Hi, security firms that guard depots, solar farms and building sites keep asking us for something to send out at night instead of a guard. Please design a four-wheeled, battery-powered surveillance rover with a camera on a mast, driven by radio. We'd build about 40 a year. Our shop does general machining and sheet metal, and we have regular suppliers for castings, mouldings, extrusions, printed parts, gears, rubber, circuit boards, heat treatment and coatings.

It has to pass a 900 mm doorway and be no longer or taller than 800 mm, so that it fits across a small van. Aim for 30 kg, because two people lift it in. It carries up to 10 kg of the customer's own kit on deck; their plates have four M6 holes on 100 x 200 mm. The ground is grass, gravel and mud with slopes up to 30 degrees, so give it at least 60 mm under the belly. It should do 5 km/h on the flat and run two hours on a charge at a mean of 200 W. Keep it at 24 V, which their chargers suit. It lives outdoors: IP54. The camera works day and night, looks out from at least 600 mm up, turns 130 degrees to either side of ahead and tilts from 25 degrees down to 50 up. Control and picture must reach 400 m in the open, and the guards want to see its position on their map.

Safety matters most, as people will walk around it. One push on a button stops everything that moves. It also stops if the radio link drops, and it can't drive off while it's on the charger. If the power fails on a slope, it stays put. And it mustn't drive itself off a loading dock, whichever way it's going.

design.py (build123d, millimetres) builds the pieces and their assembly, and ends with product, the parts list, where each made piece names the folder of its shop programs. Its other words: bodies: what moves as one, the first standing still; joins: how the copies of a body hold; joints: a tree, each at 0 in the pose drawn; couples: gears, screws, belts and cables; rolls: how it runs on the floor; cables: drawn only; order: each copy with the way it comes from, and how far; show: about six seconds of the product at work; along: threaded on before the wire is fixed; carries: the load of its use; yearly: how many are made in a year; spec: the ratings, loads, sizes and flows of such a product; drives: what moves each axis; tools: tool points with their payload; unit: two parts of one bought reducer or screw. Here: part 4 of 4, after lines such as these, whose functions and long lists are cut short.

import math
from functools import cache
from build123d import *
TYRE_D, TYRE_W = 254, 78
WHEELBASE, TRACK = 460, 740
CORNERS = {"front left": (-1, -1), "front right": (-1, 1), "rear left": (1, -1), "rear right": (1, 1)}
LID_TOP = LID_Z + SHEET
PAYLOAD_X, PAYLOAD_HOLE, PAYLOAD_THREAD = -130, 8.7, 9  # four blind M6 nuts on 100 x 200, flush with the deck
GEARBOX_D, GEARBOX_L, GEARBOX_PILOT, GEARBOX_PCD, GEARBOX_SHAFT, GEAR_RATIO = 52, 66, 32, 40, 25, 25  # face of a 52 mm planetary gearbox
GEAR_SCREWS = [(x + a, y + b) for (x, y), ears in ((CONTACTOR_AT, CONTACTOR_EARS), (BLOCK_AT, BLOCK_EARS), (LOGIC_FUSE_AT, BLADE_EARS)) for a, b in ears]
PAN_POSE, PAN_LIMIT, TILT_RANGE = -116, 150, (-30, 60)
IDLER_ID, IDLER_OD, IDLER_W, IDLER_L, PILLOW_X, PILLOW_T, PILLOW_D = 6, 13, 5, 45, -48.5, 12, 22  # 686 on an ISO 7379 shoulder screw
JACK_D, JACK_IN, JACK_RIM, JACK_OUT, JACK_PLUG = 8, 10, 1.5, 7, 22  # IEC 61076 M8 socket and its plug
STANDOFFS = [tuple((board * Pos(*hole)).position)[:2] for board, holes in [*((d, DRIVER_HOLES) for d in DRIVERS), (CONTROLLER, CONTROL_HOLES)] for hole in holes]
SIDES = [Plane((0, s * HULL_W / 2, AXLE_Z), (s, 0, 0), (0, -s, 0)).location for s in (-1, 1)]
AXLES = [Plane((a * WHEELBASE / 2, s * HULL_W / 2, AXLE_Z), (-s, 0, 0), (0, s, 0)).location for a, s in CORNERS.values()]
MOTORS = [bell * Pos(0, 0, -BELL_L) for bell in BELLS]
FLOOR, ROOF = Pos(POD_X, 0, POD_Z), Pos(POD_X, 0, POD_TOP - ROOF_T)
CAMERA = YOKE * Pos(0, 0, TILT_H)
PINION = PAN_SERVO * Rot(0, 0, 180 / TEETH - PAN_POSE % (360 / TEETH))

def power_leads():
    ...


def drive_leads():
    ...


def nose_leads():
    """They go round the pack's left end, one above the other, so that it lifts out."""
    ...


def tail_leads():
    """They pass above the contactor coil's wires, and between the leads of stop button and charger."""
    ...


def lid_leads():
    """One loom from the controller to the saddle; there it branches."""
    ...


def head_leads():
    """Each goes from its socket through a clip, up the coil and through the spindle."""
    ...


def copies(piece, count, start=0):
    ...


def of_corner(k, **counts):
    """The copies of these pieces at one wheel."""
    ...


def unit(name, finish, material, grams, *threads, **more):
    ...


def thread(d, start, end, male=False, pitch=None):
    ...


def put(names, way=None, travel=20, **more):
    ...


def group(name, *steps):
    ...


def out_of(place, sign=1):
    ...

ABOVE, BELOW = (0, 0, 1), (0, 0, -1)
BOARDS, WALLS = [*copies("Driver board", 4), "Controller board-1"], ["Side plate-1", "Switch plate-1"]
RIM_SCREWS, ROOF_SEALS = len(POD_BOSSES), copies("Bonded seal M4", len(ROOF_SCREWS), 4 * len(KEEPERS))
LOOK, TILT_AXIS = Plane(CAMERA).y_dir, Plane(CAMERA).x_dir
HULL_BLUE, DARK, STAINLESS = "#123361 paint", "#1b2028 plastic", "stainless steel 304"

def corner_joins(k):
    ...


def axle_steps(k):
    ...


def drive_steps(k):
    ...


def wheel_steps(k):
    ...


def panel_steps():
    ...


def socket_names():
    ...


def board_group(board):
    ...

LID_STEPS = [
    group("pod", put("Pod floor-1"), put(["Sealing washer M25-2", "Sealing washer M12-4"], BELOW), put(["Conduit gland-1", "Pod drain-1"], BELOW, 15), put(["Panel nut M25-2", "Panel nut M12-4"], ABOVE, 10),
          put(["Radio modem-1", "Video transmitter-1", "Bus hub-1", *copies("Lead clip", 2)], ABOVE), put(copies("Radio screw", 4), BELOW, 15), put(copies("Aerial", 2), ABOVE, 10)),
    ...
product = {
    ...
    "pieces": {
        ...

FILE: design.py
        "Idler screw": unit(f"ISO 7379 shoulder screw 6 x {IDLER_L}, M5", "stainless steel", STAINLESS, 14, thread(5, 0, -9.5, True)),
        "Spindle plug": unit("slit two-hole sealing insert 10 x 10, for two 3 mm cables", "black rubber", "rubber", 0.7),
        "Camera socket": unit("M8 panel socket, 3 poles, 30 V 3 A, IP67", DARK, "brass", 4, thread(JACK_D, JACK_RIM, JACK_RIM + JACK_OUT, True, 1)),
        "Camera plug": unit("M8 cable plug, 3 poles, 30 V 3 A, IP67", DARK, "TPU", 3, thread(JACK_D, 0, JACK_OUT, pitch=1)),
        "Window": unit("glass disc 22 x 2, edges ground", "clear", "glass", 2),
        "Camera module": unit("day and night camera module 12 V 1 W with M12 lens", DARK, "PC", 14),
        "Infrared lamp": unit("infrared LED lamp 850 nm 12 V 1 W", "#3a1418 plastic", "aluminium", 6),
    },
    "bodies": {
        "hull": [],
        **{f"{corner} wheel": of_corner(k, Wheel_shaft=1, Wheel_bearing_inner=2, Shaft_sleeve=1, Shaft_circlip=1, Drive_key=1, Wheel_key=1, Coupling_hub=2, Coupling_screw=2, Coupling_spider=1, Gearbox_output=1, Tyre=1, Inner_tube=1, Valve=1,
                                        Rim_half=2, Wheel_centre=1, Rim_bolt=3, Rim_nut=3, Wheel_hub=1, Hub_screw=6, Wheel_washer=1, Wheel_nut=1) for k, corner in enumerate(CORNERS)},
        **{f"{corner} rotor": of_corner(k, Motor_rotor=1) for k, corner in enumerate(CORNERS)},
        "pinion": ["Servo horn-1", "Pan pinion-1", *copies("Pinion screw", 4)],
        "pan": ["Pan spindle-1", "Spindle plug-1", *copies("Pan bearing inner", 2), "Pan gear-1", "Gear screw-1", "Yoke-1", *copies("Yoke screw", 4), "Servo-2", *copies("Servo screw", 4, 4), "Idler bearing outer-1"],
        "tilt": ["Camera body-1", "Camera gasket-1", "Camera socket-1", "Camera plug-1", "Servo horn-2", *copies("Neck screw", 4), "Insert M5-1", "Idler screw-1", "Idler bearing inner-1", *copies("Insert M3", 4), "Camera front-1", *copies("Camera screw", 4), *copies("Window", 2),
                 "Camera module-1", *copies("Module screw", 4), "Infrared lamp-1"],
    },

    # Screws in metal threads without a locknut are set with medium-strength locking compound, which also seals them.
    "joins": [
        *([name, "Belly-1", "weld"] for name in (*WALLS, *copies("Cross member", 2))),  # TIG: corner seams all round, dressed flush under the gasket and leak-tested; members stitched; the beads aren't drawn
        ["Mast beam-1", "Lid-1", "weld"],  # stitched TIG fillets
        *([name, "Belly-1", "press"] for name in (*copies("Deck nut", 8), *copies("Tray stud", 4), *copies("Mount stud", 4), *copies("Fuse stud", 4))),
        *([name, "Lid-1", "press"] for name in copies("Payload nut", 4)),
        *([name, wall, "press"] for k, wall in enumerate(WALLS) for name in copies("Deck nut", 4, 8 + 4 * k)),
        *(join for k in range(4) for join in corner_joins(k)),
        *([name, "Electronics plate-1", "press"] for name in (*copies("Standoff", len(STANDOFFS)), *copies("Plate nut", len(GEAR_SCREWS)))),
        *([name, board, "solder"] for name, board in socket_names()),  # each socket is drawn in one with its plug
        *([f"Lamp lens-{n}", f"Flood lamp-{n}", "glue"] for n in (1, 2)), ["Battery pad-1", "Battery tray-1", "glue"], ["Lid gasket-1", "Belly-1", "glue"], ["Wire saddle-1", "Lid-1", "glue"],
        *([name, "Pod floor-1", "glue"] for name in ("Bus hub-1", *copies("Lead clip", 2))), *([name, "Pod shell-1", "glue"] for name in copies("Pod gasket", 2)),  # self-adhesive
        *([name, "Belly-1", "glue"] for name in copies("Sensor wedge", 8)),  # bedded on sealant
        *([name, "Lid-1", "glue"] for name in (*copies("Post foot", 2), "Mast foot-1")), *([f"Post-{n}", f"Post foot-{n}", "glue"] for n in (1, 2)), ["Pan housing-1", "Pod roof-1", "glue"],  # screwed down on sealant
        ["Conduit-1", "Conduit elbow-1", "press"], ["Conduit-1", "Conduit gland-1", "press"],  # the fittings' claws catch a rib
        *([name, "Pod shell-1", "press"] for name in copies("Insert M4", 2 * RIM_SCREWS)), *([name, "Servo carrier-1", "press"] for name in copies("Insert M4", 3, 2 * RIM_SCREWS)),  # knurled, and set in hot
        *([name, "Camera body-1", "press"] for name in (*copies("Insert M3", 4), "Insert M5-1")),  # knurled, and set in hot
        ["Spindle plug-1", "Pan spindle-1", "press"], ["Pan seal-1", "Pan housing-1", "press"], ["Camera socket-1", "Camera body-1", "glue"],
        *([name, "Pan housing-1", "press"] for name in copies("Pan bearing outer", 2)), *([name, "Pan spindle-1", "press"] for name in copies("Pan bearing inner", 2)),
        ["Stop pin-1", "Pod roof-1", "glue"], ["Idler bearing outer-1", "Yoke-1", "glue"], ["Idler bearing inner-1", "Idler screw-1", "glue"],  # retaining compound
        *([name, "Camera front-1", "glue"] for name in (*copies("Window", 2), "Infrared lamp-1")),
    ],
    "joints": [
        *({"name": f"{corner} {part}", "type": "hinge", "on": "hull", "moves": f"{corner} {part}", "at": list(place.position), "axis": [0, -1, 0]}
          for part, places in (("wheel", AXLES), ("rotor", MOTORS)) for corner, place in zip(CORNERS, places)),
        {"name": "pan", "type": "hinge", "on": "hull", "moves": "pan", "at": list(ROOF.position), "axis": [0, 0, 1], "range": [-PAN_LIMIT - PAN_POSE, PAN_LIMIT - PAN_POSE]},  # the stop pin lies 5 degrees beyond each end
        {"name": "pinion", "type": "hinge", "on": "hull", "moves": "pinion", "at": list(PINION.position), "axis": [0, 0, 1]},
        {"name": "tilt", "type": "hinge", "on": "pan", "moves": "tilt", "at": list(CAMERA.position), "axis": list(TILT_AXIS), "range": list(TILT_RANGE)},
    ],
    "couples": [
        *({"follows": f"{corner} rotor", "drive": f"{corner} wheel", "ratio": GEAR_RATIO, "between": of_corner(k, Motor_rotor=1, Gearbox_output=1), "unit": True} for k, corner in enumerate(CORNERS)),
        {"follows": "pinion", "drive": "pan", "ratio": -1, "between": ["Pan pinion-1", "Pan gear-1"]},
    ],
    "drives": [
        *({"joint": f"{corner} wheel", "by": of_corner(k, Motor_stator=1, Motor_rotor=1), "rated": 9.5, "peak": 20, "speed": 720, "brake": True} for k, corner in enumerate(CORNERS)),
        {"joint": "pan", "by": ["Servo-1", "Servo horn-1"], "rated": 0.8, "peak": 1, "speed": 180},  # both servos are limited to 1 A
        {"joint": "tilt", "by": ["Servo-2", "Servo horn-2"], "rated": 0.9, "peak": 1.1, "speed": 180},
    ],
    "rolls": {"along": [-1, 0, 0], "wheels": [[f"{corner} wheel", f"Tyre-{k + 1}"] for k, corner in enumerate(CORNERS)]},
    "tools": [{"on": "Lid-1", "at": [PAYLOAD_X, 0, LID_TOP], "payload_kg": 10}],
    "carries": [{"on": ["Lid-1"], "newtons": 100}],
    "cables": [*power_leads(), *drive_leads(), *nose_leads(), *tail_leads(), *lid_leads(), *head_leads()],
    "order": [
        put("Belly-1"), *(put(copies("Deck nut", 4, 4 * k), path=[[0, 0, -8], [x, 0, 0], [0, 0, 30]]) for k, x in enumerate((30, -30))),
        put([*copies("Tray stud", 4), *copies("Mount stud", 4), *copies("Fuse stud", 4)], BELOW), put(copies("Cross member", 2), ABOVE, 130),
        *(step for k, side in enumerate(SIDES) for step in (group(f"side {k + 1}", put(WALLS[k]), put(copies("Deck nut", 4, 8 + 4 * k), BELOW, 8), put([f"Doubler-{k + 1}", f"Doubler-{k + 3}"], out_of(side), 45)),
                                                            put(f"@side {k + 1}", out_of(side, -1), 50))),
        *(step for k in range(4) for step in axle_steps(k)),
        *panel_steps(),
        *(step for k in range(4) for step in drive_steps(k)),
        put([*copies("Rubber mount", 4), "Fuse holder-1", "Charge fuse-1"], ABOVE), put(copies("Fuse nut", 4), ABOVE),
        *map(board_group, BOARDS),
        group("electronics", put("Electronics plate-1"), put([*copies("Standoff", len(STANDOFFS)), *copies("Plate nut", len(GEAR_SCREWS))], BELOW, 15),
              *(put(f"@{board}", ABOVE) for board in BOARDS), put(copies("Board screw", len(STANDOFFS)), ABOVE),
              put(["Contactor-1", "Distribution block-1", "Logic fuse-1"], ABOVE), put(copies("Switchgear screw", len(GEAR_SCREWS)), ABOVE)),
        put("@electronics", ABOVE, 110), put(copies("Plate screw", 4), ABOVE),
        put("Battery tray-1", ABOVE, 120), put("Battery pad-1", ABOVE, 120), put("Battery-1", ABOVE, 120), put(copies("Battery strap", 2), ABOVE, 120), put(copies("Strap nut", 4), ABOVE),
        *(step for k in range(4) for step in wheel_steps(k)),
        put("Lid gasket-1", ABOVE), put(copies("Lid spacer", 16), ABOVE), *LID_STEPS, put("@lid", ABOVE, 60), put(copies("Bonded seal M5", 16), ABOVE), put(copies("Lid screw", 16), ABOVE),
    ],
    "show": [
        {"move": {"pan": -PAN_POSE}, "seconds": 1.2}, {"light": True, "seconds": 0.3}, {"move": {"roll": 600}, "seconds": 1.8},
        {"move": {"pan": 70 - PAN_POSE, "tilt": 45}, "seconds": 1}, {"move": {"pan": 0, "tilt": -25}, "seconds": 1.6}, {"move": {"roll": 0, "tilt": 0}, "seconds": 1.6},
    ],
    "spec": {"size": [WHEELBASE + TYRE_D, TRACK + TYRE_W, 683], "grams": 30000, "volts": 24, "watts": 200, "run_hours": 2, "ip": 54},
}
